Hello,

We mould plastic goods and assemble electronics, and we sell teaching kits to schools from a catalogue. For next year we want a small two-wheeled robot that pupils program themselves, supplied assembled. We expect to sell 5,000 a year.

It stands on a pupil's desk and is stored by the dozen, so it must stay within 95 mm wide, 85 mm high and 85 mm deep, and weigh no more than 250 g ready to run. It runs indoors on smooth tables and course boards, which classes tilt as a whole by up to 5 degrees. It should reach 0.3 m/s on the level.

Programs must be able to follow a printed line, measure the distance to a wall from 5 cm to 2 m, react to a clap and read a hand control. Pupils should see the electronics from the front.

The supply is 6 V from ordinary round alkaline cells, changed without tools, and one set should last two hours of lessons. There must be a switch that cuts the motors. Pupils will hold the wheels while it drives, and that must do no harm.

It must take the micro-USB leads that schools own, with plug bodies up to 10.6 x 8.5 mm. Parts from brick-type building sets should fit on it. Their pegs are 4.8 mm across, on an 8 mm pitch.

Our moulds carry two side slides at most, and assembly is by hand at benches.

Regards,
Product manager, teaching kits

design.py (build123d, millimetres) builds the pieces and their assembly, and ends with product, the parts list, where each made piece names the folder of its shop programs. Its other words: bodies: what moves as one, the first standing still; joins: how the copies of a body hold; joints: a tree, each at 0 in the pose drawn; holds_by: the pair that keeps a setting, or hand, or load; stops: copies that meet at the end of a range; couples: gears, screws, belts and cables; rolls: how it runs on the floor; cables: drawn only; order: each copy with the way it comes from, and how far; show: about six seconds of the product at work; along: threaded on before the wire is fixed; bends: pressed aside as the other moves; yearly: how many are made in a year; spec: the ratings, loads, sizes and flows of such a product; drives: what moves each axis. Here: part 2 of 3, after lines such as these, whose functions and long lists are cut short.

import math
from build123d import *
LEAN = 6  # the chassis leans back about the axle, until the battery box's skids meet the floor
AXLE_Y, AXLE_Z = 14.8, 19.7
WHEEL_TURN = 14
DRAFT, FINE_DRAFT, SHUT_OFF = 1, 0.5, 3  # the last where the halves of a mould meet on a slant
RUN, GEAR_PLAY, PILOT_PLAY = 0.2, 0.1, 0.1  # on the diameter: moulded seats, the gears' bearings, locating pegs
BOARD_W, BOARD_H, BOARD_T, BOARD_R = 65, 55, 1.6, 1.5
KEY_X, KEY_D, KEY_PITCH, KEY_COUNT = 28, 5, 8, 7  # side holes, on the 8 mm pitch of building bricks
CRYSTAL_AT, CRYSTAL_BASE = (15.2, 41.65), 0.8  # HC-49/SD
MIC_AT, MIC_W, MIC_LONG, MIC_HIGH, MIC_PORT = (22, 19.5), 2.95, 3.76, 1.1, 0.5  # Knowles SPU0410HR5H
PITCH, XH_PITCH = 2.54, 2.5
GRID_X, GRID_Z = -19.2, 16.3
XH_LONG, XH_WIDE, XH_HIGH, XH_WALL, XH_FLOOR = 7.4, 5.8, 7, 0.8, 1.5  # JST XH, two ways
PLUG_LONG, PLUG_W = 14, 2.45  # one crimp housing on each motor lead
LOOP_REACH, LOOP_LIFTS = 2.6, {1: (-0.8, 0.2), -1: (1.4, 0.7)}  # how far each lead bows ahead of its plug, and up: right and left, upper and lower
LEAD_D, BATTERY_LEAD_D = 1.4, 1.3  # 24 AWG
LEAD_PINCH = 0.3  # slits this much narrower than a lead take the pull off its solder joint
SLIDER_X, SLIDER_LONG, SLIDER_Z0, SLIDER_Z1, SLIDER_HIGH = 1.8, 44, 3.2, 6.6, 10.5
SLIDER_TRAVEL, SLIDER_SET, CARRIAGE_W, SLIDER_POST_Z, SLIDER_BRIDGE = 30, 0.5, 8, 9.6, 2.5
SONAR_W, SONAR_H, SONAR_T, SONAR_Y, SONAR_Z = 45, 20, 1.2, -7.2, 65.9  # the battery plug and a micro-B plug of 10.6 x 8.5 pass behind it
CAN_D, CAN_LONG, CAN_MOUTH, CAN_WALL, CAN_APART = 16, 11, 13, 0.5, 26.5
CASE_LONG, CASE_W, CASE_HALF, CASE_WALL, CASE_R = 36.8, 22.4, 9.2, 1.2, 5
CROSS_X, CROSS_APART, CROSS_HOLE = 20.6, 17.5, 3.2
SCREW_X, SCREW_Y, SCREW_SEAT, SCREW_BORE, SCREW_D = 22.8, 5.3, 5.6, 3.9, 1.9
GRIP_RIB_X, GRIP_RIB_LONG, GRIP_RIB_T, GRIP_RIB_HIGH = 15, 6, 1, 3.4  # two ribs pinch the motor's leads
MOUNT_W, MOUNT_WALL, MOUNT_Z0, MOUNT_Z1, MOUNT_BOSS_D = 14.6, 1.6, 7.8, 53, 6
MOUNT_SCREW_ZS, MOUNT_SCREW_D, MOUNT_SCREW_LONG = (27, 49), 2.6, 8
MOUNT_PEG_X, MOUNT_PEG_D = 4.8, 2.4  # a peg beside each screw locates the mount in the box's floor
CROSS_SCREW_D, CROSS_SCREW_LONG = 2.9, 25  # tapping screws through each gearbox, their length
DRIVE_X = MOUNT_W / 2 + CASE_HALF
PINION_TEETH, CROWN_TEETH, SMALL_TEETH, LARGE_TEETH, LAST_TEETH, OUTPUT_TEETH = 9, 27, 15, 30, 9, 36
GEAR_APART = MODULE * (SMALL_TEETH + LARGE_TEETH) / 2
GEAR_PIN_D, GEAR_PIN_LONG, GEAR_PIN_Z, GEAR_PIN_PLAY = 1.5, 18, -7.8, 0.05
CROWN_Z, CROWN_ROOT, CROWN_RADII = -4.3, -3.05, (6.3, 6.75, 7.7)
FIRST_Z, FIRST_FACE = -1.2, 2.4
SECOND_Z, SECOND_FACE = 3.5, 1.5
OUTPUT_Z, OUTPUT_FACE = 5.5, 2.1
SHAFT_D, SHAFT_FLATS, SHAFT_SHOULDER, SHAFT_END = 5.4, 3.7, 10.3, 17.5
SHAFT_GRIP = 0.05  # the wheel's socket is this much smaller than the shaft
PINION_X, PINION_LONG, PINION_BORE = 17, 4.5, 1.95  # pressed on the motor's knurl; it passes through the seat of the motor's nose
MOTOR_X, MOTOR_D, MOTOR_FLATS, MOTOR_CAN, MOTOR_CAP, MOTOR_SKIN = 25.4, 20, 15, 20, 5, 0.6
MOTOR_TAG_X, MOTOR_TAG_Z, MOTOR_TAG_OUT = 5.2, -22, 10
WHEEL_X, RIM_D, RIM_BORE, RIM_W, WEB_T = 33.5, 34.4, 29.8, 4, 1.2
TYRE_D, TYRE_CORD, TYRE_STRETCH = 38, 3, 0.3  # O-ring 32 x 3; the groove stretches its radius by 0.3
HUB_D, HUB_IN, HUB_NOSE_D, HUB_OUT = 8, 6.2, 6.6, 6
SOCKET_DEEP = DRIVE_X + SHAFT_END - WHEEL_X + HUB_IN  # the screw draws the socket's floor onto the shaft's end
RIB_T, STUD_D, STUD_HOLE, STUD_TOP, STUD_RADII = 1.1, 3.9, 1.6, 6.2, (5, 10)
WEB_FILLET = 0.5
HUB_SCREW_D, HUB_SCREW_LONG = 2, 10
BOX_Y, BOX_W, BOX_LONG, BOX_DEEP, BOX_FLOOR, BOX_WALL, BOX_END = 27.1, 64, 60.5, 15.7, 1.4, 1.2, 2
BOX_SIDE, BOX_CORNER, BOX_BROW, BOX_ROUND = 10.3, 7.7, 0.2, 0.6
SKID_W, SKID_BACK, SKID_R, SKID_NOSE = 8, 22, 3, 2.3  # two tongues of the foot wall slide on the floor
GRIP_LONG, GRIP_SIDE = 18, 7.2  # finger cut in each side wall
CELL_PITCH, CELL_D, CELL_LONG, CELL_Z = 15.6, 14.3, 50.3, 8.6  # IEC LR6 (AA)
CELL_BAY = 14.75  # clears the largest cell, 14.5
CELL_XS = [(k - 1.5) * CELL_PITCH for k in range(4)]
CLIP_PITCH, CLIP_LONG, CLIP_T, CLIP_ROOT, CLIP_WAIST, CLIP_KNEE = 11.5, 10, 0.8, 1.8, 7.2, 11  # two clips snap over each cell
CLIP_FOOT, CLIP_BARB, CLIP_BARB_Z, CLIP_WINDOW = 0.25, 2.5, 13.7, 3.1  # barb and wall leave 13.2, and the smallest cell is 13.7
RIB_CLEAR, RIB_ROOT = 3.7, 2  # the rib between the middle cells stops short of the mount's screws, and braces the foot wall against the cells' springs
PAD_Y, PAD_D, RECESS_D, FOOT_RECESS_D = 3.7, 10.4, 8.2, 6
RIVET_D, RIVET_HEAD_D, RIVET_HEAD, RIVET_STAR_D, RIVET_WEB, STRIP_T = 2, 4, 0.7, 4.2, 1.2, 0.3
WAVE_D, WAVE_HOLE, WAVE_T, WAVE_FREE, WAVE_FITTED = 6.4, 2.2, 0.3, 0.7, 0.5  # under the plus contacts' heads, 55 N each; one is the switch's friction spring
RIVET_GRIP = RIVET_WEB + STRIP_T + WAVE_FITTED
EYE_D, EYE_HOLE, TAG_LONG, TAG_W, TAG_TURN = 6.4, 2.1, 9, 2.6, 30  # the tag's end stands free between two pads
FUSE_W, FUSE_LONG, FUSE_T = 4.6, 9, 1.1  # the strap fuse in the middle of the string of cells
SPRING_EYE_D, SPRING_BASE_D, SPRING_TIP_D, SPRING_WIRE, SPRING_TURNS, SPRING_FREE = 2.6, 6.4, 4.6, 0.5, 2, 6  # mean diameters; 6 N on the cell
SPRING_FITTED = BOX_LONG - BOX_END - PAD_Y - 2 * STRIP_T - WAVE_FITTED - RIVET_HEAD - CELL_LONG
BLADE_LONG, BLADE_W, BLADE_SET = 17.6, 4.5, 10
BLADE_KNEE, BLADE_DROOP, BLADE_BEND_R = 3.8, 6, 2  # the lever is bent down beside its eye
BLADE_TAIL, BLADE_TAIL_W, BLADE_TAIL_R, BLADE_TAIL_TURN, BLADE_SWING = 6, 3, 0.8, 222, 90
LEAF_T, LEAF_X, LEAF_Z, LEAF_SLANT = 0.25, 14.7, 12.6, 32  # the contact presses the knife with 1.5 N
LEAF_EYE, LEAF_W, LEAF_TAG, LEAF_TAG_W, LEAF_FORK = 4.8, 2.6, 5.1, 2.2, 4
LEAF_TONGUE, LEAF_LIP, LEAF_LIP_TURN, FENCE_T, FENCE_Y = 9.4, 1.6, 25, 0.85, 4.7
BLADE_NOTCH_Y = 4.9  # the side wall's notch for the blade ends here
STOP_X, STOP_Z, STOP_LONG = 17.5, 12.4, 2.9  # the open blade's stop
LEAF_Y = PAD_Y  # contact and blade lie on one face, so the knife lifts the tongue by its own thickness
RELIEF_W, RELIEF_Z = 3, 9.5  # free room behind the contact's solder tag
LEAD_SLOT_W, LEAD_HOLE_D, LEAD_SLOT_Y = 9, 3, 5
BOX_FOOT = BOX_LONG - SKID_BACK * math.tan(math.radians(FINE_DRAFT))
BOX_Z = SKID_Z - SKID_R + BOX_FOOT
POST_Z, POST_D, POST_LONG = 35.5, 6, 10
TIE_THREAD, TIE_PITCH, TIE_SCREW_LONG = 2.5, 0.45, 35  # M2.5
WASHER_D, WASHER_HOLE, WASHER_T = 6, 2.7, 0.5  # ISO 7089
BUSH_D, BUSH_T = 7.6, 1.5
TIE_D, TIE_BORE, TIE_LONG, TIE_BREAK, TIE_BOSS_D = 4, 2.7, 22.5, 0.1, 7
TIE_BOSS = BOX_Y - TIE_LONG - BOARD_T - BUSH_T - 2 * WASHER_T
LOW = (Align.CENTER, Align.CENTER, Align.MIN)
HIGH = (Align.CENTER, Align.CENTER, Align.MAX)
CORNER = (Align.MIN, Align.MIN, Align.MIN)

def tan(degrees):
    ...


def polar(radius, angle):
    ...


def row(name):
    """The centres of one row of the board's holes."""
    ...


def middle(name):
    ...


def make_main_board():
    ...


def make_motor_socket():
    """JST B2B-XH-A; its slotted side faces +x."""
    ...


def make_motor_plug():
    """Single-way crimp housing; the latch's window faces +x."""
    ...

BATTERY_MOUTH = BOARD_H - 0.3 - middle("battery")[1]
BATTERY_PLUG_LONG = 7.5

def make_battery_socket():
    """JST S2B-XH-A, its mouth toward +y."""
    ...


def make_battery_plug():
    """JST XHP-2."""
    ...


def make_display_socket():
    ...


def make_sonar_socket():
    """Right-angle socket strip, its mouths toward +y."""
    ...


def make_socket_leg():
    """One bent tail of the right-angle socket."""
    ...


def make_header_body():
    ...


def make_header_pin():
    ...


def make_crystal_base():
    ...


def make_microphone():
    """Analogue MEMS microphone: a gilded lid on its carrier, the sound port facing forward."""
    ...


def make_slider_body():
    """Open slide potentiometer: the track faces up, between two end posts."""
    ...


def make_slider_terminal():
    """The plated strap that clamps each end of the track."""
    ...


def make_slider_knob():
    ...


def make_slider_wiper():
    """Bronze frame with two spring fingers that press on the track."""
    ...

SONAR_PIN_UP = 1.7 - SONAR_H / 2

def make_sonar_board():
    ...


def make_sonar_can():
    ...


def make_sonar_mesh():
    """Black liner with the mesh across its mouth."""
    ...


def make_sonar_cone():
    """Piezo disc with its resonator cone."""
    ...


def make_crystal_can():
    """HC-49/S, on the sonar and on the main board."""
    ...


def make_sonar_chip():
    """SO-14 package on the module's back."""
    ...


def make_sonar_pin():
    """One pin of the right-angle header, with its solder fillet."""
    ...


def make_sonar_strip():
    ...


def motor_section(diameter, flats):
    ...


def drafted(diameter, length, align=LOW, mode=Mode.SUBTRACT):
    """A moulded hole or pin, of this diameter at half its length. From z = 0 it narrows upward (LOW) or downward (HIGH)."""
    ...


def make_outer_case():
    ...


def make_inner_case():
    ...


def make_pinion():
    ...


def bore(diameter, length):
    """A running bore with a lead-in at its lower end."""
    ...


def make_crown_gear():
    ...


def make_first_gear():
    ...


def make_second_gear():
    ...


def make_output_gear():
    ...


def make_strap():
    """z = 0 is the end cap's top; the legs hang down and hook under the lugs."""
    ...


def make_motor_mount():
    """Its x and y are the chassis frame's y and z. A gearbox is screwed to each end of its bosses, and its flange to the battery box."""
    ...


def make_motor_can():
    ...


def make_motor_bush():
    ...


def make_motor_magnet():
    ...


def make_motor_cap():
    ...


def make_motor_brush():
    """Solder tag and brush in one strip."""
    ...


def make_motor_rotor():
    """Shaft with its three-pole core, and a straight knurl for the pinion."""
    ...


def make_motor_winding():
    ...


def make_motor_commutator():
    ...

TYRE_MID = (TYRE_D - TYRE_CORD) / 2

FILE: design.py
def make_wheel():
    with BuildPart() as wheel:
        with BuildSketch(Plane.XZ):
            outer, inner, lean = RIM_D / 2, RIM_BORE / 2, tan(DRAFT)
            Polygon((0, -HUB_IN), (HUB_D / 2, -HUB_IN), (HUB_D / 2 + HUB_IN * lean, 0), (outer, 0), (outer, RIM_W - 0.2), (outer - 0.2, RIM_W), (inner + 0.3, RIM_W), (inner, RIM_W - 0.3),
                    (inner - 0.1, WEB_T), (HUB_D / 2, WEB_T), (HUB_NOSE_D / 2 + 0.1, WEB_T + 1), (HUB_NOSE_D / 2, HUB_OUT), (0, HUB_OUT), align=None)
            with Locations((TYRE_MID + TYRE_STRETCH, RIM_W / 2)):  # tyre groove
                Circle(TYRE_CORD / 2, mode=Mode.SUBTRACT)
        revolve()
        with BuildSketch(Plane.XY.offset(WEB_T)):
            with PolarLocations(0, 2, 0, 180):
                Rectangle(RIM_BORE + 1, RIB_T)
        extrude(amount=RIM_W - WEB_T - 0.4, taper=DRAFT)
        for radius in STUD_RADII:
            with PolarLocations(radius, 4), Locations((0, 0, WEB_T)):
                Cone(STUD_D / 2 + 0.06, STUD_D / 2, STUD_TOP - WEB_T, align=LOW)
        fillet(wheel.edges().group_by(Axis.Z)[-1], 0.15)
        roots = wheel.faces().filter_by(Plane.XY).filter_by_position(Axis.Z, WEB_T - 0.01, WEB_T + 0.01).edges()
        rib_ends = wheel.edges().filter_by(lambda e: e.geom_type in (GeomType.ELLIPSE, GeomType.HYPERBOLA))
        fillet(roots + rib_ends, WEB_FILLET)
        for radius in STUD_RADII:
            with PolarLocations(radius, 4), Locations((0, 0, STUD_TOP)):
                drafted(STUD_HOLE, STUD_TOP - WEB_T - 0.6, HIGH)
        with BuildSketch(Plane.XY.offset(-HUB_IN)):  # push-fit socket for the double-flat shaft
            add(motor_section(SHAFT_D - SHAFT_GRIP, SHAFT_FLATS - SHAFT_GRIP))
        extrude(amount=SOCKET_DEEP, taper=FINE_DRAFT, mode=Mode.SUBTRACT)
        chamfer(wheel.faces().sort_by(Axis.Z)[0].inner_wires()[0].edges(), 0.3)
        with Locations((0, 0, HUB_OUT)):
            drafted(HUB_SCREW_D + 0.2, HUB_OUT, HIGH)
    return wheel.part


def make_tyre():
    with BuildPart() as tyre:
        Torus(TYRE_MID, TYRE_CORD / 2)
    return tyre.part


def make_hub_screw():
    with BuildPart() as screw:
        Cylinder(2.1, 2.2, align=LOW)
        fillet(screw.edges().sort_by(Axis.Z)[-1], 1)
        Cylinder(2.9, 0.5, align=LOW)
        Cylinder(HUB_SCREW_D / 2, HUB_SCREW_LONG, align=HIGH)
        chamfer(screw.edges().sort_by(Axis.Z)[0], 0.5)
        with Locations((0, 0, 2.2)), PolarLocations(0, 2, 0, 180):
            Box(2.4, 0.6, 1.3, align=HIGH, mode=Mode.SUBTRACT)
    return screw.part


# ---------------------------------------------------------------- battery box
TIE_Y = BOX_Z - POST_Z
END_SLOPE = tan(FINE_DRAFT)


def clip_places():
    """The clips stand between the outer and inner cells; the end ones face the side wall, the middle ones the rib."""
    return [Pos(side * CELL_PITCH, BOX_LONG / 2 + step * CLIP_PITCH) * Rot(0, 0, 90 - 90 * side * facing) for side in (-1, 1) for step, facing in ((-1.5, 1), (-0.5, -1), (0.5, -1), (1.5, 1))]


def clip_prism(start, end, height):
    """A tapered block as long as a clip: the clip's ends, and the window under its barb."""
    with BuildPart() as prism:
        with BuildSketch(), Locations((start, 0)):
            Rectangle(end - start, CLIP_LONG, align=(Align.MIN, Align.CENTER))
        extrude(amount=height, taper=SHUT_OFF)
    return prism.part


def clip_window(height, start=CLIP_FOOT):
    with BuildPart() as window:
        add(clip_prism(-CLIP_WINDOW, CLIP_FOOT + CLIP_WINDOW, height))
        split(bisect_by=Plane((start, 0, 0), z_dir=(1, 0, -tan(DRAFT))))
    return window.part


def switch_windows():
    """The room under the open blade's stop and behind the contact's solder tag, which the mould reaches through the floor."""
    with BuildPart() as windows:
        with BuildSketch(), Locations((STOP_X - 0.7, PAD_Y - 0.8)):
            Rectangle(4.4, 2.6, align=CORNER[:2])
        extrude(amount=STOP_Z, taper=SHUT_OFF)
        with BuildSketch(), Locations((LEAF_X - LEAF_EYE / 2, BOX_END + 0.1)):
            Rectangle(RELIEF_W, RELIEF_W, align=CORNER[:2])
        extrude(amount=RELIEF_Z, taper=SHUT_OFF)
    return windows.part


def box_block(width, length):
    """A drafted block from the box's top end, rounded along its floor."""
    with BuildPart() as block:
        with BuildSketch():
            RectangleRounded(width, length, 0.8, align=(Align.CENTER, Align.MIN))
        extrude(amount=BOX_DEEP, taper=FINE_DRAFT)
        fillet(block.edges().group_by(Axis.Z)[0], BOX_ROUND)
    return block.part


def middle_rib(start, end):
    """One length of the rib between the middle cells."""
    with BuildPart() as rib:
        with BuildSketch(Plane.XZ):
            half = [(RIB_ROOT / 2, BOX_FLOOR), ((CELL_PITCH - CELL_BAY) / 2 + 0.03, CLIP_WAIST), ((CELL_PITCH - CELL_BAY) / 2 - 0.02, BOX_SIDE)]
            Polygon(*half, *[(-x, z) for x, z in reversed(half)], align=None)
        extrude(amount=-BOX_LONG)
        with BuildSketch(), Locations((0, start)):
            Rectangle(2 * RIB_ROOT, end - start, align=(Align.CENTER, Align.MIN))
        extrude(amount=BOX_SIDE, taper=DRAFT, mode=Mode.INTERSECT)
    return rib.part


def battery_tray():
    """The box before its end walls are pierced."""
    inside = BOX_LONG - 2 * BOX_END
    lower_screw, upper_screw = (BOX_Z - z for z in MOUNT_SCREW_ZS)
    open_edge = lambda z: (CELL_XS[3] - BLADE_W / 2 / math.cos(math.radians(BLADE_SET)) - (z - CELL_Z) * tan(BLADE_SET), z)
    fence = LEAF_X - LEAF_EYE / 2
    notch = CELL_Z + (BOX_W / 2 - BOX_WALL - CELL_XS[3]) * tan(BLADE_SET) - BLADE_W / 2 / math.cos(math.radians(BLADE_SET)) - 0.02
    with BuildPart() as ends:
        with BuildSketch(Plane.XZ) as profile:
            Rectangle(BOX_W + 2 * BOX_BROW + 0.2, BOX_DEEP, align=(Align.CENTER, Align.MIN))
            fillet(profile.vertices().group_by(Axis.Y)[-1], BOX_CORNER + 0.3)
        extrude(amount=2 * BOX_LONG, both=True)
    with BuildPart() as skid:  # the foot wall runs on, and its underside curves up
        with BuildSketch(Plane.XY.offset(BOX_DEEP)), Locations((0, BOX_LONG - BOX_DEEP * END_SLOPE)):
            Rectangle(SKID_W, BOX_END - (2 * BOX_DEEP - CELL_Z) * END_SLOPE, align=(Align.CENTER, Align.MAX))
        extrude(amount=SKID_BACK + SKID_NOSE - BOX_DEEP, taper=FINE_DRAFT)
        with BuildSketch(Plane.YZ):
            with Locations((BOX_FOOT - SKID_R, SKID_BACK)):
                Rectangle(2 * SKID_R, SKID_R, align=CORNER[:2])
                Circle(SKID_R, mode=Mode.SUBTRACT)
        extrude(amount=SKID_W, both=True, mode=Mode.SUBTRACT)
    with BuildPart() as pads:  # they carry the contacts at the top end
        with BuildSketch(Plane.XZ.offset(-1)):
            with Locations(*[(x, CELL_Z) for x in CELL_XS]):
                Circle(PAD_D / 2)
                Polygon((-PAD_D / 2 - 0.15, 1 - CELL_Z), (PAD_D / 2 + 0.15, 1 - CELL_Z), (PAD_D / 2, 0), (-PAD_D / 2, 0), align=None)
            with Locations((LEAF_X + 1.5, 1)):
                Trapezoid(10, BOX_DEEP - 1.2, 90 - DRAFT, align=(Align.CENTER, Align.MIN))
        extrude(amount=-PAD_Y)
        split(bisect_by=Plane((0, PAD_Y, CELL_Z), z_dir=(0, -1, -END_SLOPE)))
    with BuildPart() as stop:  # the open blade leans on it, clear of the contact
        with BuildSketch(Plane.XZ.offset(-1)):
            Polygon((STOP_X, STOP_Z), open_edge(STOP_Z), open_edge(STOP_Z + STOP_LONG), (STOP_X + 0.1, STOP_Z + STOP_LONG), align=None)
        extrude(amount=-FENCE_Y)
        split(bisect_by=Plane((0, FENCE_Y, STOP_Z), z_dir=(0, -1, -tan(DRAFT))))
    with BuildPart() as clip:
        with BuildSketch(Plane.XZ):
            stem = lambda z, back=0: (CLIP_FOOT - back + z * tan(DRAFT), z)
            top = CLIP_BARB_Z + 1.2
            barb = [(CLIP_BARB / 2, CLIP_KNEE + 1.2), (CLIP_BARB, CLIP_BARB_Z), (CLIP_BARB, CLIP_BARB_Z + 0.3), (CLIP_BARB - 0.9, top), (CLIP_BARB - 1.4, top)]
            Polygon(stem(BOX_FLOOR), stem(CLIP_KNEE), *barb, stem(CLIP_KNEE + CLIP_T, CLIP_T), stem(CLIP_WAIST, CLIP_T), stem(BOX_FLOOR, CLIP_ROOT), align=None)
        extrude(amount=CLIP_LONG, both=True)
        add(clip_prism(-CLIP_WINDOW, 2 * CLIP_WINDOW, BOX_DEEP), mode=Mode.INTERSECT)
    with BuildPart() as tray:
        add(box_block(BOX_W, BOX_LONG))
        add(box_block(BOX_W + 2 * BOX_BROW, BOX_END))  # the top wall stands a little proud of the sides
        add(ends, mode=Mode.INTERSECT)
        with BuildSketch(Plane.XY.offset(BOX_DEEP)):
            with Locations((0, BOX_LONG / 2)):
                Rectangle(BOX_W - 2 * BOX_WALL + 2 * (BOX_DEEP - BOX_FLOOR) * END_SLOPE, inside + 2 * (BOX_DEEP - CELL_Z) * END_SLOPE)
        extrude(amount=BOX_FLOOR - BOX_DEEP, taper=FINE_DRAFT, mode=Mode.SUBTRACT)
        with BuildSketch(Plane.YZ):  # side walls: cut down, and further for the fingers
            a, b, c = inside / 2, GRIP_LONG / 2, (BOX_DEEP - BOX_SIDE) * tan(2 * DRAFT)
            with Locations((BOX_LONG / 2, 0)):
                Polygon((-a - 0.1, BOX_DEEP + 1), (c - a, BOX_SIDE), (-b, BOX_SIDE), (0.4 - b, GRIP_SIDE), (b - 0.4, GRIP_SIDE), (b, BOX_SIDE), (a - c, BOX_SIDE), (a + 0.1, BOX_DEEP + 1), align=None)
        extrude(amount=BOX_W, both=True, mode=Mode.SUBTRACT)
        with Locations((BOX_W / 2 - 2, BOX_END + 0.2, notch)):  # the blade lies in this notch
            Box(4, BLADE_NOTCH_Y - BOX_END - 0.2, BOX_DEEP, align=CORNER, mode=Mode.SUBTRACT)
        add(pads)
        add(switch_windows(), mode=Mode.SUBTRACT)
        add(stop)
        with BuildSketch(Plane.XY.offset(BOX_FLOOR)), Locations((fence, 1)):  # the fence clocks the contact and parts it from the strap fuse
            Rectangle(FENCE_T, FENCE_Y - 1, align=(Align.MAX, Align.MIN))
        extrude(amount=BOX_DEEP - 1 - BOX_FLOOR, taper=FINE_DRAFT)
        add(middle_rib(upper_screw + RIB_CLEAR, lower_screw - RIB_CLEAR))
        add(middle_rib(lower_screw + RIB_CLEAR, BOX_LONG - BOX_END / 2))
        with GridLocations(2 * CELL_PITCH, 0, 2, 1):
            add(skid.part)
        with Locations(*clip_places()):
            add(clip_window(BOX_FLOOR), mode=Mode.SUBTRACT)
            add(clip.part)
        with BuildSketch(), Locations((0, LEAD_SLOT_Y)):  # each lead is threaded through a hole and pushed along into the slit
            Rectangle(LEAD_SLOT_W, BATTERY_LEAD_D - LEAD_PINCH)
            with GridLocations(LEAD_SLOT_W, 0, 2, 1):
                Circle(LEAD_HOLE_D / 2)
        extrude(amount=BOX_FLOOR, mode=Mode.SUBTRACT)
        with Locations((0, lower_screw), (0, upper_screw)):
            Cylinder(MOUNT_SCREW_D / 2 + 0.15, BOX_FLOOR, align=LOW, mode=Mode.SUBTRACT)
            with Locations((MOUNT_PEG_X, 0)):
                add(bore(MOUNT_PEG_D + PILOT_PLAY, BOX_FLOOR), mode=Mode.SUBTRACT)
        with Locations((0, TIE_Y)), GridLocations(2 * KEY_X, 0, 2, 1):
            Cylinder(TIE_BOSS_D / 2, TIE_BOSS, align=HIGH)
        with Locations((0, TIE_Y, BOX_FLOOR)), GridLocations(2 * KEY_X, 0, 2, 1):
            Cone(0, 2.8, 2.8, align=HIGH, mode=Mode.SUBTRACT)
            Cylinder(TIE_THREAD / 2 + 0.1, BOX_FLOOR + TIE_BOSS, align=HIGH, mode=Mode.SUBTRACT)
    return tray.part


def rivet_seats(top):
    """The recesses and holes for the rivets of one end wall."""
    if top:
        seats = [(x, CELL_Z, RECESS_D, PAD_Y - RIVET_WEB) for x in CELL_XS] + [(LEAF_X, LEAF_Z, RIVET_STAR_D + 0.4, LEAF_Y + LEAF_T - RIVET_GRIP)]
    else:
        seats = [(x, CELL_Z, FOOT_RECESS_D, BOX_END - RIVET_WEB) for x in CELL_XS]
    with BuildPart() as cutter:
        for x, z, diameter, depth in seats:
            with Locations(Plane((x, 0 if top else BOX_LONG, z), z_dir=(0, 1 if top else -1, 0))):
                Cylinder(diameter / 2, depth, align=LOW)
                Cylinder(EYE_HOLE / 2, depth + 2, align=LOW)
    return cutter.part


def make_battery_box():
    with BuildPart() as box:
        add(battery_tray())
        add(rivet_seats(top=True), mode=Mode.SUBTRACT)
        add(rivet_seats(top=False), mode=Mode.SUBTRACT)
    return box.part


def on_circle(sketch, diameter):
    """The corners where arms leave an eye."""
    return sketch.vertices().filter_by(lambda v: abs(math.hypot(v.X, v.Y) - diameter / 2) < 0.001 and abs(v.Y) > 0.001)


def make_cell_link():
    with BuildPart() as link:
        with BuildSketch():
            SlotCenterToCenter(CELL_PITCH, EYE_D)
            with GridLocations(CELL_PITCH, 0, 2, 1):
                Circle(EYE_HOLE / 2, mode=Mode.SUBTRACT)
        extrude(amount=STRIP_T)
    return link.part


def make_strap_fuse():
    """Resettable strap fuse, bought with an eye in each tab; the tabs are as thick as a link"""
    with BuildPart() as fuse:
        add(make_cell_link())
        with Locations((0, 0, STRIP_T / 2)):
            Box(FUSE_W, FUSE_LONG, FUSE_T)
    return fuse.part


def make_solder_tag():
    with BuildPart() as tag:
        with BuildSketch() as outline:
            Circle(EYE_D / 2)
            SlotCenterPoint((TAG_LONG / 2, 0), (TAG_LONG, 0), TAG_W)
            fillet(on_circle(outline, EYE_D), 0.8)
            Circle(EYE_HOLE / 2, mode=Mode.SUBTRACT)
            with Locations((TAG_LONG, 0)):
                Circle(0.5, mode=Mode.SUBTRACT)
        extrude(amount=STRIP_T)
    return tag.part


def blade_outline():
    """The switch blade in the flat: the lever points along +x, and its tail is the knife."""
    with BuildSketch() as outline:
        Circle(EYE_D / 2)
        SlotCenterPoint(((BLADE_LONG - BLADE_W / 2) / 2, 0), (BLADE_LONG - BLADE_W / 2, 0), BLADE_W)
        with PolarLocations(BLADE_TAIL / 2, 1, BLADE_TAIL_TURN):
            RectangleRounded(BLADE_TAIL, BLADE_TAIL_W, BLADE_TAIL_R)
        fillet(on_circle(outline, EYE_D), 0.8)
        Circle(EYE_HOLE / 2, mode=Mode.SUBTRACT)
    return outline.sketch


BLADE_ALLOWANCE = math.radians(BLADE_DROOP) * (BLADE_BEND_R + STRIP_T / 2)


def make_switch_blade():
    """Eye and knife lie flat, and the lever slopes down."""
    knee = Axis((BLADE_KNEE, 0, -BLADE_BEND_R), (0, 1, 0))
    with BuildPart() as lever:
        extrude(Pos(-BLADE_ALLOWANCE, 0) * blade_outline(), amount=STRIP_T)
        split(bisect_by=Plane.YZ.offset(BLADE_KNEE))
    with BuildPart() as blade:
        extrude(blade_outline(), amount=STRIP_T)
        split(bisect_by=Plane.YZ.offset(BLADE_KNEE), keep=Keep.BOTTOM)
        revolve(blade.faces().sort_by(Axis.X)[-1], knee, BLADE_DROOP)
        add(lever.part.rotate(knee, BLADE_DROOP))
    return blade.part


LEAF_BEND_R = 2 * LEAF_T


def leaf_outline(tongue):
    """The switch contact in the flat: a tongue of this length along -y, and a square eye and solder tag that lie askew to it."""
    eye, w, tag, slant = LEAF_EYE / 2, LEAF_W / 2, LEAF_TAG + LEAF_TAG_W / 2, math.radians(LEAF_SLANT)
    askew = lambda x, y: tuple(Vector(x, y).rotate(Axis.Z, -LEAF_SLANT))[:2]
    shoulder, fork = (eye - w * math.cos(slant)) / math.sin(slant), (LEAF_FORK - w * math.sin(slant)) / math.cos(slant)
    rim = [(eye, eye), (-eye, eye), (-eye, -tag), (LEAF_TAG_W - eye, -tag), (LEAF_TAG_W - eye, -LEAF_FORK)]
    with BuildSketch() as leaf:
        with BuildLine():
            FilletPolyline((w, -tongue), (w, -shoulder), *[askew(*p) for p in rim], (-w, -fork), (-w, -tongue), radius=0.5)
            Line((-w, -tongue), (w, -tongue))
        make_face()
        Circle(EYE_HOLE / 2, mode=Mode.SUBTRACT)
        with Locations(askew(LEAF_TAG_W / 2 - eye, -LEAF_TAG)):
            Circle(0.45, mode=Mode.SUBTRACT)
    return leaf.sketch


def make_switch_contact():
    """The knife wedges in under its tongue, led by the bent lip."""
    with BuildPart() as leaf:
        extrude(leaf_outline(LEAF_TONGUE), amount=-LEAF_T)
        end = leaf.faces().sort_by(Axis.Y)[0]
        revolve(end, Axis((0, -LEAF_TONGUE, -LEAF_T - LEAF_BEND_R), (1, 0, 0)), LEAF_LIP_TURN)
        extrude(leaf.faces().filter_by(GeomType.PLANE).sort_by(Axis.Y)[0], amount=LEAF_LIP)
    return leaf.part


def make_cell_spring():
    """Conical spring as fitted. Its first turn is a flat eye, which the rivet's head clamps; the cell lies on its last half turn."""
    low, high = SPRING_WIRE / 2, SPRING_FITTED - SPRING_WIRE / 2
    stages = [(0.75, SPRING_EYE_D, low), (0.75, SPRING_BASE_D, low), (SPRING_TURNS, SPRING_TIP_D, high), (0.375, SPRING_TIP_D, high)]  # turns, and diameter and height at their end
    course = [Vector(SPRING_EYE_D / 2, 0, low)]
    for turns, diameter, height in stages:
        start, steps = course[-1], round(8 * turns)
        course += [start + (Vector(diameter / 2, 0, height) - start) * k / steps for k in range(1, steps + 1)]
    with BuildPart() as spring:
        with BuildLine() as wire:
            Spline(*[point.rotate(Axis.Z, 45 * k) for k, point in enumerate(course)])
        with BuildSketch(Plane(wire.line @ 0, z_dir=wire.line % 0)):
            Circle(SPRING_WIRE / 2)
        sweep(is_frenet=True)
    return spring.part


def make_wave_washer():
    """Drawn free; the rivet's head presses its crown down to the fitted height."""
    with BuildPart() as washer:
        with BuildSketch(Plane.XZ):
            with BuildLine():
                half = WAVE_D / 2 + 0.1
                under = ThreePointArc((-half, 0), (0, WAVE_FREE - WAVE_T), (half, 0))
                over = ThreePointArc((-half, WAVE_T), (0, WAVE_FREE), (half, WAVE_T))
                Line(under @ 0, over @ 0)
                Line(under @ 1, over @ 1)
            make_face()
        extrude(amount=WAVE_D, both=True)
        Cylinder(WAVE_D / 2, 2 * WAVE_D, mode=Mode.INTERSECT)
        Cylinder(WAVE_HOLE / 2, 2 * WAVE_D, mode=Mode.SUBTRACT)
    return washer.part


def make_rivet():
    """Semi-tubular rivet as set: the flat head above z = 0, the star-set tail below the grip."""
    with BuildPart() as rivet:
        Cylinder(RIVET_HEAD_D / 2, RIVET_HEAD, align=LOW)
        chamfer(rivet.edges().sort_by(Axis.Z)[-1], 0.2)
        Cylinder(RIVET_D / 2, RIVET_GRIP, align=HIGH)
        with Locations((0, 0, -RIVET_GRIP)), PolarLocations(0, 3, 0, 180):
            Box(RIVET_STAR_D, 1, 0.5, align=HIGH)
        with Locations((0, 0, 0.4 - RIVET_GRIP)):
            Cylinder(0.6, 1, align=HIGH, mode=Mode.SUBTRACT)
    return rivet.part


def make_cell():
    with BuildPart() as cell:
        Cylinder(CELL_D / 2, CELL_LONG - 1.2, align=LOW)
        chamfer(cell.edges().filter_by(GeomType.CIRCLE), 0.4)
        Cylinder(2.55, CELL_LONG, align=LOW)
    return cell.part


# ---------------------------------------------------------------- ties and fasteners
def make_post():
    """Round nylon standoff, tapped through; it is the tie screw's nut."""
    with BuildPart() as post:
        Cylinder(POST_D / 2, POST_LONG, align=LOW)
        fillet(post.edges().sort_by(Axis.Z)[-1], 0.5)
        Cylinder(TIE_THREAD / 2, POST_LONG, align=LOW, mode=Mode.SUBTRACT)
    return post.part


def make_post_bush():
    """Domed shoulder washer; its spigot centres the tie screw in the board's side hole."""
    with BuildPart() as bush:
        Cylinder(BUSH_D / 2, BUSH_T, align=LOW)
        fillet(bush.edges().sort_by(Axis.Z)[-1], 1)
        Cylinder(KEY_D / 2 - 0.1, BOARD_T - 0.2, align=HIGH)
        chamfer(bush.edges().sort_by(Axis.Z)[0], 0.3)
        Cylinder(TIE_THREAD / 2 + 0.1, 2 * BUSH_T, mode=Mode.SUBTRACT)
    return bush.part


def make_tie_spacer():
    with BuildPart() as spacer:
        Cylinder(TIE_D / 2, TIE_LONG, align=LOW)
        chamfer(spacer.edges().filter_by(GeomType.CIRCLE), TIE_BREAK)
        Cylinder(TIE_BORE / 2, TIE_LONG, align=LOW, mode=Mode.SUBTRACT)
    return spacer.part


def make_tie_washer():
    with BuildPart() as washer:
        Cylinder(WASHER_D / 2, WASHER_T, align=LOW)
        Cylinder(WASHER_HOLE / 2, WASHER_T, align=LOW, mode=Mode.SUBTRACT)
    return washer.part


def pan_screw(diameter, length, head, high, point):
    with BuildPart() as screw:
        Cylinder(head / 2, high, align=LOW)
        fillet(screw.edges().sort_by(Axis.Z)[-1], high / 2)
        Cylinder(diameter / 2, length, align=HIGH)
        chamfer(screw.edges().sort_by(Axis.Z)[0], point)
        with Locations((0, 0, high)), PolarLocations(0, 2, 0, 180):
            Box(head / 2, head / 8, high / 2, align=HIGH, mode=Mode.SUBTRACT)
    return screw.part


def make_cross_screw():
    return pan_screw(CROSS_SCREW_D, CROSS_SCREW_LONG, 5.5, 2.4, 1.1)


def make_mount_screw():
    return pan_screw(MOUNT_SCREW_D, MOUNT_SCREW_LONG, 4.9, 2.15, 1)


def make_case_screw():
    return pan_screw(SCREW_D, 13, 3.6, 1.6, 0.7)


def make_tie_screw():
    with BuildPart() as screw:
        Cone(TIE_THREAD / 2, 2.8, 1.55, align=HIGH)
        Cylinder(TIE_THREAD / 2, TIE_SCREW_LONG, align=HIGH)
        with BuildSketch():
            RegularPolygon(0.75, 6, major_radius=False)
        extrude(amount=-1.1, mode=Mode.SUBTRACT)
    return screw.part


def make_gear_pin():
    with BuildPart() as pin:
        Cylinder(GEAR_PIN_D / 2, GEAR_PIN_LONG, align=LOW)
        chamfer(pin.edges().filter_by(GeomType.CIRCLE), 0.15)
    return pin.part


# ---------------------------------------------------------------- places
CHASSIS = Pos(0, 0, TYRE_D / 2) * Rot(-LEAN, 0, 0) * Pos(0, -AXLE_Y, -AXLE_Z)
FACE = CHASSIS * Rot(90, 0, 0)  # on the board's face: x right, y up, z forward
SONAR = FACE * Pos(0, SONAR_Z, -SONAR_Y)
SIDES = (1, -1)  # right, left
SIDE_NAMES = ("right", "left")
UNITS = [CHASSIS * Plane((s * DRIVE_X, AXLE_Y, AXLE_Z), x_dir=(0, 0, 1), z_dir=(s, 0, 0)).location for s in SIDES]
MOTORS = [u * Plane((MOTOR_X, 0, 0), x_dir=(0, -1, 0), z_dir=(-1, 0, 0)).location for u in UNITS]
STAGES = (OUTPUT_TEETH / LAST_TEETH, LARGE_TEETH / SMALL_TEETH, LARGE_TEETH / SMALL_TEETH, CROWN_TEETH / PINION_TEETH)
RATIO = math.prod(STAGES)
TURNS = [-s * WHEEL_TURN for s in SIDES]
ROTORS = [m * Rot(0, 0, a * RATIO) for m, a in zip(MOTORS, TURNS)]
WHEELS = [u * Pos(0, 0, WHEEL_X - DRIVE_X) * Rot(0, 0, a) for u, a in zip(UNITS, TURNS)]
TIES = [FACE * Pos(s * KEY_X, POST_Z) for s in SIDES]
FLIP = Rot(180, 0, 0)
TOP_Y, FOOT_Y = PAD_Y + STRIP_T, BOX_LONG - BOX_END - STRIP_T  # the contact strips' inner faces


def in_box(x, down, back=CELL_Z):
    return CHASSIS * Pos(x, BOX_Y + back, BOX_Z - down)


def contact_seat(k, top):
    """On the strip at one end of cell k, z toward the cell."""
    return in_box(CELL_XS[k], TOP_Y) * FLIP if top else in_box(CELL_XS[k], FOOT_Y)


def at(x, y, z):
    return tuple((CHASSIS * Pos(x, y, z)).position)


def way(x, y, z):
    return tuple(Vector(x, y, z).normalized().rotate(Axis.X, -LEAN))


def z_axis(place):
    return tuple(Plane(place).z_dir)


def lead(finish, diameter, *points):
    return {"d": diameter, "finish": finish, "through": [["chassis", at(*p), way(*d)] for p, d in points]}


def motor_lead(s, k, finish):
    """From the plug, back through a side hole, under the gearbox, up beside the mount's web, between the gearbox's ribs and on to a motor tag."""
    x, z = row("right motor")[k]
    tag_y, tag_z = AXLE_Y + (2 * k - 1) * MOTOR_TAG_X, AXLE_Z + MOTOR_X - MOTOR_TAG_Z
    front, rise, under = -XH_FLOOR - PLUG_LONG, AXLE_Y + (2 * k - 1) * 3, 6.8 - 1.6 * k
    gripped = [((MOUNT_W / 2 - (k + 0.55) * LEAD_D, AXLE_Y, AXLE_Z + GRIP_RIB_X + end * GRIP_RIB_LONG / 2), (0, 0, 1)) for end in (-1, 1)]
    lift, through = LOOP_LIFTS[s][k], 12.6 - 1.8 * k
    points = [((x, front + 1.8, z), (0, -1, 0)), ((x + 3, front - LOOP_REACH, z + lift / 2), (1, 0, lift / 8)), ((x + 6.5, front + 1.4, z + lift), (0.45, 1, 0)),
              ((x + 8.4 + 0.4 * k, -6, through + 0.8), (0, 1, (through - z - lift) / 12)), ((29 - 0.4 * k, 0.8, through), (-0.3, 1, -0.1)),
              ((28.2 + 0.4 * k, 6 + 0.4 * k, 10.6 - 2 * k), (-0.2, 1, -0.6)), ((22, 10.8, under), (-1, 0.05, -0.1)),
              ((10, 10.8, under), (-1, 0.05, 0)), ((4.6 - 1.6 * k, 10.4, 12.6), (0, 0, 1)), ((5.4 - 1.6 * k, 10.6, 21), (0.1, 0.15, 1)), *gripped,
              ((4.6, rise, 46), (0, 0, 1)), ((4.4, (rise + tag_y) / 2, 55), (0.1, 0.1 * (2 * k - 1), 1)),
              ((DRIVE_X - MOTOR_TAG_OUT + 0.3, tag_y, tag_z - 0.9), (0.3, 0, 1))]
    return lead(finish, LEAD_D, *[((s * p[0], *p[1:]), (s * d[0], *d[1:])) for p, d in points])


def battery_lead(k, finish):
    """From the plug, behind the sonar, between the motors and through the slit in the box's floor to the tag (k = 0) or the switch contact."""
    x, s, z = row("battery")[k][0], 2 * k - 1, BOX_Z - LEAD_SLOT_Y
    mouth = middle("battery")[1] + BATTERY_MOUTH - XH_HIGH + XH_FLOOR + BATTERY_PLUG_LONG
    points = [((x, -XH_WIDE / 2, mouth - 0.8), (0, 0, 1)), ((x + 6.2 - k, -0.6, mouth + 6 - 1.6 * k), (1, 0.35, 0.05)), ((-6.5, 1.4, mouth + 5.6 - 1.6 * k), (1, 0.2, -0.05)),
              ((0.8 * s, 9, mouth + 4.2 - 1.2 * k), (0, 1, -0.1)), ((0.8 * s, 20, z), (0, 1, 0)), ((1.4 * s, BOX_Y, z), (0.35 * s, 1, 0)), ((6.5 * s, BOX_Y + 3.6, z), (s, 0.05, 0))]
    across, back = polar(TAG_LONG, -math.radians(TAG_TURN))
    contact = (LEAF_X - (LEAF_EYE - LEAF_TAG_W) / 2, BOX_Y + LEAF_Z - LEAF_TAG, BOX_Z - LEAF_Y - LEAF_T - 0.6), (0.5, 1, 0.15)
    tag = (CELL_XS[0] + across, BOX_Y + CELL_Z + back, BOX_Z - TOP_Y - 0.6), (-1, 0.2, 0.1)
    return lead(finish, BATTERY_LEAD_D, *points, contact if k else tag)

if __name__ == "__main__":
    outer_case, inner_case, strap, gear_pin = make_outer_case(), make_inner_case(), make_strap(), make_gear_pin()
    pinion, crown, first, second, output = make_pinion(), make_crown_gear(), make_first_gear(), make_second_gear(), make_output_gear()
    can, bush, magnet, cap, brush = make_motor_can(), make_motor_bush(), make_motor_magnet(), make_motor_cap(), make_motor_brush()
    rotor, winding, commutator = make_motor_rotor(), make_motor_winding(), make_motor_commutator()
    wheel, tyre, hub_screw, case_screw, cross_screw, mount_screw = make_wheel(), make_tyre(), make_hub_screw(), make_case_screw(), make_cross_screw(), make_mount_screw()
    post, post_bush, tie_spacer, tie_screw, tie_washer = make_post(), make_post_bush(), make_tie_spacer(), make_tie_screw(), make_tie_washer()
    link, rivet, spring, wave_washer, cell = make_cell_link(), make_rivet(), make_cell_spring(), make_wave_washer(), make_cell()
    motor_socket, motor_plug, header_pin, socket_leg, terminal = make_motor_socket(), make_motor_plug(), make_header_pin(), make_socket_leg(), make_slider_terminal()
    crystal = make_crystal_can()
    sonar_can, sonar_mesh, sonar_cone, sonar_chip, sonar_pin = make_sonar_can(), make_sonar_mesh(), make_sonar_cone(), make_sonar_chip(), make_sonar_pin()
    sockets = [FACE * Pos(*middle(name + " motor")) * Rot(0, 0, 90 - 90 * s) for s, name in zip(SIDES, SIDE_NAMES)]
    cans = [SONAR * Pos(s * CAN_APART / 2, 0) for s in SIDES]
    header = FACE * Pos(GRID_X + PITCH / 2, GRID_Z - PITCH)
    slider = FACE * Pos(SLIDER_X, 0)
    battery_socket = FACE * Pos(*middle("battery"))
    behind_bush = [t * Pos(0, 0, -BOARD_T - BUSH_T) * FLIP for t in TIES]
    minus_seats, plus_seats = [contact_seat(k, k % 2 == 0) for k in range(4)], [contact_seat(k, k % 2 == 1) for k in range(4)]
    assembly = Compound(children=[
        FACE * Pos(0, 0, -BOARD_T) * make_main_board(),  # Main board-1
        FACE * Pos(*CRYSTAL_AT) * make_crystal_base(),  # Crystal base-1
        FACE * Pos(*CRYSTAL_AT, CRYSTAL_BASE) * crystal,  # Crystal can-1
        FACE * Pos(*MIC_AT) * make_microphone(),  # Microphone-1
        battery_socket * make_battery_socket(),  # Battery socket-1
        battery_socket * Pos(0, BATTERY_MOUTH - XH_HIGH + XH_FLOOR, XH_WIDE / 2) * Rot(-90, 0, 0) * make_battery_plug(),  # Battery plug-1
        *[p * motor_socket for p in sockets],  # Motor socket
        *[p * Pos(0, s * XH_PITCH / 2, XH_FLOOR) * motor_plug for p in sockets for s in SIDES],  # Motor plug
        FACE * Pos(*middle("display")) * make_display_socket(),  # Display socket-1
        FACE * Pos(*middle("sonar")) * make_sonar_socket(),  # Sonar socket-1
        *[FACE * Pos(*p) * socket_leg for p in row("sonar")],  # Socket leg
        header * make_header_body(),  # Header body-1
        *[header * p * header_pin for p in GridLocations(PITCH, PITCH, 2, 3)],  # Header pin
        slider * make_slider_body(),  # Slider body-1
        *[slider * Pos(s * (SLIDER_LONG / 2 + 0.2), 0) * terminal for s in SIDES],  # Slider terminal
        slider * Pos(SLIDER_SET, 0) * make_slider_knob(),  # Slider knob-1
        slider * Pos(SLIDER_SET, 0) * make_slider_wiper(),  # Slider wiper-1
        SONAR * make_sonar_board(),  # Sonar board-1
        *[p * sonar_can for p in cans],  # Sonar can
        *[p * sonar_mesh for p in cans],  # Sonar mesh
        *[p * sonar_cone for p in cans],  # Sonar cone
        SONAR * Pos(0, SONAR_H / 2 - 2.7) * crystal,  # Sonar crystal-1
        *[SONAR * Pos(x, 2.5, -SONAR_T) * sonar_chip for x in (-11, 0, 11)],  # Sonar chip
        *[SONAR * Pos(x, SONAR_PIN_UP) * sonar_pin for x, _ in row("sonar")],  # Sonar pin
        SONAR * Pos(0, SONAR_PIN_UP, -SONAR_T) * make_sonar_strip(),  # Sonar strip-1
        *[u * outer_case for u in UNITS],  # Outer case
        *[u * FLIP * inner_case for u in UNITS],  # Inner case
        *[u * Pos(GEAR_APART, 0, GEAR_PIN_Z) * gear_pin for u in UNITS],  # Gear pin
        *[u * Rot(0, 0, a) * output for u, a in zip(UNITS, TURNS)],  # Output gear
        *[u * Pos(GEAR_APART, 0, SECOND_Z) * Rot(0, 0, -a * STAGES[0]) * second for u, a in zip(UNITS, TURNS)],  # Second gear
        *[u * Pos(0, 0, FIRST_Z) * Rot(0, 0, a * math.prod(STAGES[:2])) * first for u, a in zip(UNITS, TURNS)],  # First gear
        *[u * Pos(GEAR_APART, 0, CROWN_Z) * Rot(0, 0, -a * math.prod(STAGES[:3])) * crown for u, a in zip(UNITS, TURNS)],  # Crown gear
        *[r * Pos(0, 0, MOTOR_X - PINION_X - PINION_LONG) * Rot(0, 0, -90) * pinion for r in ROTORS],  # Pinion
        *[m * can for m in MOTORS],  # Motor can
        *[m * bush for m in MOTORS],  # Motor bush
        *[m * Rot(0, 0, a) * magnet for m in MOTORS for a in (0, 180)],  # Motor magnet
        *[m * cap for m in MOTORS],  # Motor cap
        *[m * Pos(0, 0, MOTOR_TAG_Z) * Rot(0, a, 0) * brush for m in MOTORS for a in (0, 180)],  # Motor brush
        *[r * rotor for r in ROTORS],  # Motor rotor
        *[r * Rot(0, 0, a) * winding for r in ROTORS for a in (0, 120, 240)],  # Motor winding
        *[r * commutator for r in ROTORS],  # Motor commutator
        *[m * Pos(0, 0, -MOTOR_CAN - MOTOR_CAP) * FLIP * Rot(0, 0, 90) * strap for m in MOTORS],  # Strap
        *[u * Pos(SCREW_X, s * SCREW_Y, SCREW_SEAT) * case_screw for u in UNITS for s in SIDES],  # Case screw
        *[u * Pos(CROSS_X, s * CROSS_APART / 2, CASE_HALF) * cross_screw for u in UNITS for s in SIDES],  # Cross screw
        CHASSIS * Plane.YZ.location * make_motor_mount(),  # Motor mount-1
        *[FACE * Pos(0, z, -BOX_Y - BOX_FLOOR) * FLIP * mount_screw for z in MOUNT_SCREW_ZS],  # Mount screw
        *[w * wheel for w in WHEELS],  # Wheel
        *[w * Pos(0, 0, RIM_W / 2) * tyre for w in WHEELS],  # Tyre
        *[w * Pos(0, 0, HUB_OUT) * hub_screw for w in WHEELS],  # Hub screw
        *[t * post for t in TIES],  # Post
        *[t * Pos(0, 0, -BOARD_T) * FLIP * post_bush for t in TIES],  # Post bush
        *[p * Pos(0, 0, WASHER_T) * tie_spacer for p in behind_bush],  # Tie spacer
        *[p * Pos(0, 0, back) * tie_washer for back in (0, WASHER_T + TIE_LONG) for p in behind_bush],  # Tie washer
        *[t * Pos(0, 0, -BOX_Y - BOX_FLOOR) * FLIP * tie_screw for t in TIES],  # Tie screw
        in_box(0, 0, 0) * Rot(-90, 0, 0) * make_battery_box(),  # Battery box-1
        *[in_box(x, FOOT_Y + STRIP_T) * link for x in (-CELL_PITCH, CELL_PITCH)],  # Cell link
        in_box(0, TOP_Y) * make_strap_fuse(),  # Strap fuse-1
        in_box(CELL_XS[0], TOP_Y) * Rot(0, 0, -TAG_TURN) * make_solder_tag(),  # Solder tag-1
        in_box(CELL_XS[3], TOP_Y) * Rot(0, 0, BLADE_SET) * make_switch_blade(),  # Switch blade-1
        in_box(LEAF_X, LEAF_Y, LEAF_Z) * Rot(0, 0, LEAF_SLANT) * make_switch_contact(),  # Switch contact-1
        *[contact_seat(k, top) * Pos(0, 0, WAVE_FITTED) * rivet for top in (True, False) for k in range(4)],  # Rivet
        in_box(LEAF_X, LEAF_Y + LEAF_T, LEAF_Z) * FLIP * rivet,  # Rivet-9
        *[p * wave_washer for p in plus_seats],  # Wave washer
        *[p * spring for p in minus_seats],  # Cell spring
        *[p * Pos(0, 0, SPRING_FITTED) * cell for p in minus_seats],  # Cell
    ])


# ---------------------------------------------------------------- product
def copies(name, first, last=None):
    return [f"{name}-{k}" for k in range(first, (last or first) + 1)]


def made(folder, material, finish, **more):
    return {"folder": folder, "material": material, "finish": finish, **more}


def bought(name, material, finish, grams, **more):
    return {"bought": name, "material": material, "finish": finish, "grams": grams, **more}


def thread(male, diameter, pitch, start, end):
    return {"male": male, "d": diameter, "pitch": pitch, "from": [0, 0, start], "to": [0, 0, end]}


def put(names, direction=None, travel=None):
    return {"put": [names] if isinstance(names, str) else names, **({"from": direction, "travel": travel} if direction else {})}


FRONT, BACK, UP, DOWN = way(0, -1, 0), way(0, 1, 0), way(0, 0, 1), way(0, 0, -1)
MOTOR, SONAR_UNIT, SLIDER = "130 brushed DC motor 6 V 1.1 A stall, 9600 rpm, knurled shaft", "HC-SR04 ultrasonic module 5 V 15 mA", "open slide potentiometer 10 k, 30 mm travel"
YELLOW, BLACK, WHITE, GEAR = "#d6dc14 plastic", "#1c1c1e plastic", "#f1f0e6 plastic", "#f4f2ea plastic"
SONAR_COPIES = ["Sonar board-1", *copies("Sonar can", 1, 2), *copies("Sonar mesh", 1, 2), *copies("Sonar cone", 1, 2), "Sonar crystal-1", *copies("Sonar chip", 1, 3), *copies("Sonar pin", 1, 4), "Sonar strip-1"]


def rotor_copies(n):
    return [f"Motor rotor-{n}", f"Motor commutator-{n}", *copies("Motor winding", 3 * n - 2, 3 * n)]


def drive_joints(n):
    side, unit = SIDE_NAMES[n - 1], UNITS[n - 1]
    hinge = lambda name, place, axis: {"name": f"{side} {name}", "type": "hinge", "on": "chassis", "moves": f"{side} {name}", "at": tuple(place.position), "axis": axis}
    pin = unit * Pos(GEAR_APART, 0)
    return [hinge("wheel", WHEELS[n - 1], (1, 0, 0)), hinge("second gear", pin * Pos(0, 0, OUTPUT_Z), (1, 0, 0)), hinge("first gear", unit, (1, 0, 0)), hinge("crown", pin, (1, 0, 0)),
            hinge("rotor", MOTORS[n - 1], UP if n == 1 else DOWN)]


def drive_couples(n):
    chain = [("wheel", "Output gear"), ("second gear", "Second gear"), ("first gear", "First gear"), ("crown", "Crown gear"), ("rotor", "Pinion")]
    return [{"follows": f"{SIDE_NAMES[n - 1]} {b[0]}", "drive": f"{SIDE_NAMES[n - 1]} {a[0]}", "ratio": ratio if b[0] == "rotor" else -ratio, "between": [f"{b[1]}-{n}", f"{a[1]}-{n}"]}
            for a, b, ratio in zip(chain, chain[1:], STAGES)]


def gearmotor_steps(n):
    side, out = SIDE_NAMES[n - 1], z_axis(UNITS[n - 1])
    motor = [f"Motor can-{n}", f"Motor bush-{n}", f"Motor cap-{n}", *copies("Motor magnet", 2 * n - 1, 2 * n), *copies("Motor brush", 2 * n - 1, 2 * n), *rotor_copies(n)]
    return [{"group": f"{side} motor", "steps": [put(motor), put(f"Pinion-{n}", DOWN, 8)]},
            {"group": f"{side} gearmotor", "steps": [
                put(f"Inner case-{n}"), *[put(f"{name}-{n}", out, 20) for name in ("Gear pin", "Crown gear", "First gear", "Second gear", "Output gear")],  # the gears go in greased
                put(f"Outer case-{n}", out, 22), put(copies("Case screw", 2 * n - 1, 2 * n), out, 20), put(f"@{side} motor", UP, 24), put(f"Strap-{n}", UP, 26)]}]


# Supply: four AA cells give 6 V; the robot runs on 0.5 A, and takes 1.5 A for a moment when both motors start, 2.3 A when both reverse. A resettable 1.2 A strap fuse between the middle cells guards the blade, the rivets, the leads and the regulator's feed.
#   Then come the knife switch, the red and black lead and the XH socket (3 A); for the motors, a MOSFET (5 A) that blocks reversed cells, a resettable fuse that holds 1.1 A, and a damping resistor.
#   6 V: two MOSFET bridges, switched by a level shifter, each behind a resettable 0.35 A fuse that cuts off a stalled motor. Bridge 1 feeds the left motor (red, black), bridge 2 the right (orange, yellow).
#   5.7 V, 70 mA: straight from the XH socket through a Schottky diode, ahead of the motors' MOSFET, fuse and resistor, or 4.7 V from USB through the 500 mA fuse and a diode. It feeds a low-drop regulator.
#   3.3 V, 70 mA: controller, slider, microphone with its amplifier, floor lamps, light sensor and charge pump, all on the board.
#   5 V, 15 mA: the sonar, in its socket, from the charge pump; it holds down to 3.5 V from the cells.
#   The knife switch is the stop: it cuts the motors' rail, which USB can't feed. There are no brakes, encoders or fans.
CABLES = [motor_lead(1, 0, "#f4502a plastic"), motor_lead(1, 1, "#d4e04a plastic"), motor_lead(-1, 0, "#e8285a plastic"), motor_lead(-1, 1, "#45453c plastic"),
          battery_lead(0, "black plastic"), battery_lead(1, "red plastic")]

product = {
    "name": "Two-wheeled teaching robot",
    "yearly": 5000,
    "pieces": {
        "Main board": made("main_board", "FR4", "white mask"),
        "Outer case": made("outer_case", "ABS", YELLOW),
        "Inner case": made("inner_case", "ABS", YELLOW),
        "Pinion": made("pinion", "PA6", GEAR),
        "Crown gear": made("crown_gear", "acetal (POM)", GEAR),
        "First gear": made("first_gear", "PA6", GEAR),
        "Second gear": made("second_gear", "acetal (POM)", GEAR),
        "Output gear": made("output_gear", "acetal (POM)", GEAR),
        "Strap": made("strap", "TPU", "clear", flexible=True),
        "Wheel": made("wheel", "ABS", "#ffb60a plastic"),
        "Motor mount": made("motor_mount", "ABS", BLACK),
        "Battery box": made("battery_box", "PP", BLACK),
        "Cell link": made("cell_link", "brass C260", "nickel"),
        "Switch blade": made("switch_blade", "spring steel", "nickel"),
        "Switch contact": made("switch_contact", "phosphor bronze", "nickel", flexible=True),
        "Cell spring": bought(f"conical AA battery spring with rivet eye, wire {SPRING_WIRE}, free length {SPRING_FREE}", "spring steel", "nickel", 0.1, flexible=True),
        "Wave washer": bought(f"single-wave spring washer {WAVE_HOLE} x {WAVE_D} x {WAVE_T}, free height {WAVE_FREE}, 55 N at {WAVE_FITTED}", "spring steel", "nickel", 0.07, flexible=True),
        "Solder tag": bought("flat solder lug for M2, 0.3 thick", "brass", "nickel", 0.1),
        "Strap fuse": bought("resettable PTC strap fuse 15 V 1.2 A with eye tabs", "nickel", "nickel", 0.6),
        "Motor can": bought(MOTOR, "steel", "zinc steel", 5),
        "Motor bush": bought(MOTOR, "bronze", "bronze", 0.2),
        "Motor magnet": bought(MOTOR, "ferrite", "#3a3a3c paint", 2),
        "Motor cap": bought(MOTOR, "PA6", BLACK, 1),
        "Motor brush": bought(MOTOR, "phosphor bronze", "copper", 0.05),
        "Motor rotor": bought(MOTOR, "steel", "steel", 5.2),
        "Motor winding": bought(MOTOR, "copper", "copper", 0.7),
        "Motor commutator": bought(MOTOR, "copper", "copper", 0.2),
        "Sonar board": bought(SONAR_UNIT, "FR4", "#26406a paint", 2.8),
        "Sonar can": bought(SONAR_UNIT, "aluminium", "aluminium", 1.1),
        "Sonar mesh": bought(SONAR_UNIT, "ABS", BLACK, 0.6),
        "Sonar cone": bought(SONAR_UNIT, "aluminium", "aluminium", 0.5),
        "Sonar crystal": bought(SONAR_UNIT, "steel", "nickel", 0.5),
        "Sonar chip": bought(SONAR_UNIT, "epoxy", BLACK, 0.13),
        "Sonar pin": bought(SONAR_UNIT, "brass", "tin", 0.05),
        "Sonar strip": bought(SONAR_UNIT, "PA6", BLACK, 0.1),
        "Slider body": bought(SLIDER, "bakelite", BLACK, 2),
        "Slider terminal": bought(SLIDER, "brass", "tin", 0.05),
        "Slider knob": bought(SLIDER, "acetal (POM)", BLACK, 0.25),
        "Slider wiper": bought(SLIDER, "phosphor bronze", "bronze", 0.1),
        "Crystal base": bought("quartz crystal 8 MHz HC-49/SD", "PBT", BLACK, 0.07),
        "Crystal can": bought("quartz crystal 8 MHz HC-49/SD", "steel", "nickel", 0.5),
        "Microphone": bought("MEMS microphone SPU0410HR5H 3.3 V, analogue, top port", "brass", "gold", 0.03),
        "Battery socket": bought("JST S2B-XH-A socket 3 A", "PA6", WHITE, 0.35),
        "Battery plug": bought("JST XHP-2 plug 3 A", "PA6", WHITE, 0.25),
        "Motor socket": bought("JST B2B-XH-A socket 3 A", "PA6", WHITE, 0.3),
        "Motor plug": bought("single-way crimp housing with contact, for 0.64 pins, 3 A", "PA6", BLACK, 0.15),
        "Display socket": bought("socket strip 1 x 4, 2.54 mm", "PBT", BLACK, 0.4),
        "Sonar socket": bought("right-angle socket strip 1 x 4, 2.54 mm", "PBT", BLACK, 0.4),
        "Socket leg": bought("right-angle socket strip 1 x 4, 2.54 mm", "phosphor bronze", "tin", 0.016),
        "Header body": bought("pin header 2 x 3, 2.54 mm", "PBT", BLACK, 0.13),
        "Header pin": bought("pin header 2 x 3, 2.54 mm", "brass", "tin", 0.04),
        "Post": bought("round nylon standoff M2.5 x 10, female-female", "PA6", WHITE, 0.3, threads=[thread(False, TIE_THREAD, TIE_PITCH, 0, POST_LONG)]),
        "Post bush": bought("nylon shoulder washer for M2.5, domed flange", "PA6", WHITE, 0.08),
        "Tie spacer": bought(f"round steel spacer {TIE_D} x {TIE_BORE} x {TIE_LONG}", "steel", "blackened steel", 1.2),
        "Hub screw": bought("washer-head tapping screw 2 x 10", "steel", "blackened steel", 0.5, threads=[thread(True, HUB_SCREW_D, -0.8, 0, -HUB_SCREW_LONG)]),
        "Rivet": bought("semi-tubular rivet 2 x 3.5, star-set", "brass", "nickel", 0.17, set=True),
        "Case screw": {"bought": "TAPPING 1.9x13"},
        "Cross screw": {"bought": "TAPPING 2.9x25", "finish": "zinc steel"},
        "Mount screw": {"bought": "TAPPING 2.6x8"},
        "Tie screw": {"bought": "ISO10642 M2.5x35"},
        "Tie washer": {"bought": "ISO7089 M2.5", "finish": "blackened steel"},
        "Tyre": {"bought": "ORING 32x3", "finish": "black rubber"},
        "Gear pin": {"bought": "ISO2338 1.5x18"},
        "Cell": {"bought": "CELL AA", "grams": 23},
    },
    "bodies": {
        "chassis": ["Main board-1"],
        **{f"{side} {name}": names for n, side in enumerate(SIDE_NAMES, 1) for name, names in (
            ("wheel", [f"Output gear-{n}", f"Wheel-{n}", f"Tyre-{n}", f"Hub screw-{n}"]), ("second gear", [f"Second gear-{n}"]), ("first gear", [f"First gear-{n}"]),
            ("crown", [f"Crown gear-{n}"]), ("rotor", [*rotor_copies(n), f"Pinion-{n}"]))},
        "slider": ["Slider knob-1", "Slider wiper-1"],
        "switch": ["Switch blade-1"],
    },
    "joins": [
        *[[name, "Main board-1", "solder"] for name in ("Crystal base-1", "Microphone-1", "Battery socket-1", "Motor socket-1", "Motor socket-2", "Display socket-1", *copies("Socket leg", 1, 4), *copies("Header pin", 1, 6), "Slider body-1")],
        *[[name, "Sonar socket-1", "press"] for name in copies("Socket leg", 1, 4)],
        ["Battery plug-1", "Battery socket-1", "press"], *[[name, f"Motor socket-{n}", "press"] for n in (1, 2) for name in copies("Motor plug", 2 * n - 1, 2 * n)],
        *[[name, "Sonar socket-1", "press"] for name in copies("Sonar pin", 1, 4)],
        *[[f"Pinion-{n}", f"Motor rotor-{n}", "press"] for n in (1, 2)],
        *[[f"Wheel-{n}", f"Output gear-{n}", "press"] for n in (1, 2)],
        # The strap is stretched and its windows are hooked under the lugs
        *[[f"Strap-{n}", f"{half} case-{n}", "snap"] for n in (1, 2) for half in ("Outer", "Inner")],
        *[[name, "Battery box-1", "snap"] for name in copies("Cell", 1, 4)],
        *[[name, "Battery box-1", "stake"] for name in copies("Rivet", 1, 9)],
    ],
    "joints": [
        *drive_joints(1), *drive_joints(2),
        {"name": "slider", "type": "slide", "on": "chassis", "moves": "slider", "at": at(SLIDER_X + SLIDER_SET, -SLIDER_HIGH / 2, (SLIDER_Z0 + SLIDER_Z1) / 2), "axis": (1, 0, 0),
         "range": [-SLIDER_TRAVEL / 2 - SLIDER_SET, SLIDER_TRAVEL / 2 - SLIDER_SET], "holds_by": ["Slider wiper-1", "Slider body-1"]},
        {"name": "switch", "type": "hinge", "on": "chassis", "moves": "switch", "at": tuple(in_box(CELL_XS[3], TOP_Y - STRIP_T / 2).position), "axis": UP, "range": [0, BLADE_SWING],
         "holds_by": ["Wave washer-4", "Switch blade-1"]},  # the washer's 55 N give about 60 N mm, or 3.4 N at the tip; when on, the contact grips the blade too
    ],
    "stops": [{"joint": "switch", "at": angle, "between": ["Switch blade-1", "Battery box-1"]} for angle in (0, BLADE_SWING)]
    + [{"joint": "slider", "at": s * SLIDER_TRAVEL / 2 - SLIDER_SET, "between": ["Slider wiper-1", "Slider body-1"]} for s in SIDES],
    "bends": [["Switch contact-1", "Switch blade-1"]],
    "couples": drive_couples(1) + drive_couples(2),
    # Motor and gearing give 0.078 N m and 200 rpm on a full 6 V. Rated is at the 0.35 A that a bridge's fuse holds; peak is at the 0.7 A that cells, fuses and bridge leave each of two stalled motors.
    "drives": [{"joint": f"{side} wheel", "by": [f"Motor can-{n}", f"Motor rotor-{n}"], "rated": 0.016, "peak": 0.045, "speed": 1050, "brake": False} for n, side in enumerate(SIDE_NAMES, 1)],
    "rolls": {"along": [0, -1, 0], "wheels": [["right wheel", "Tyre-1"], ["left wheel", "Tyre-2"]]},
    "cables": CABLES,
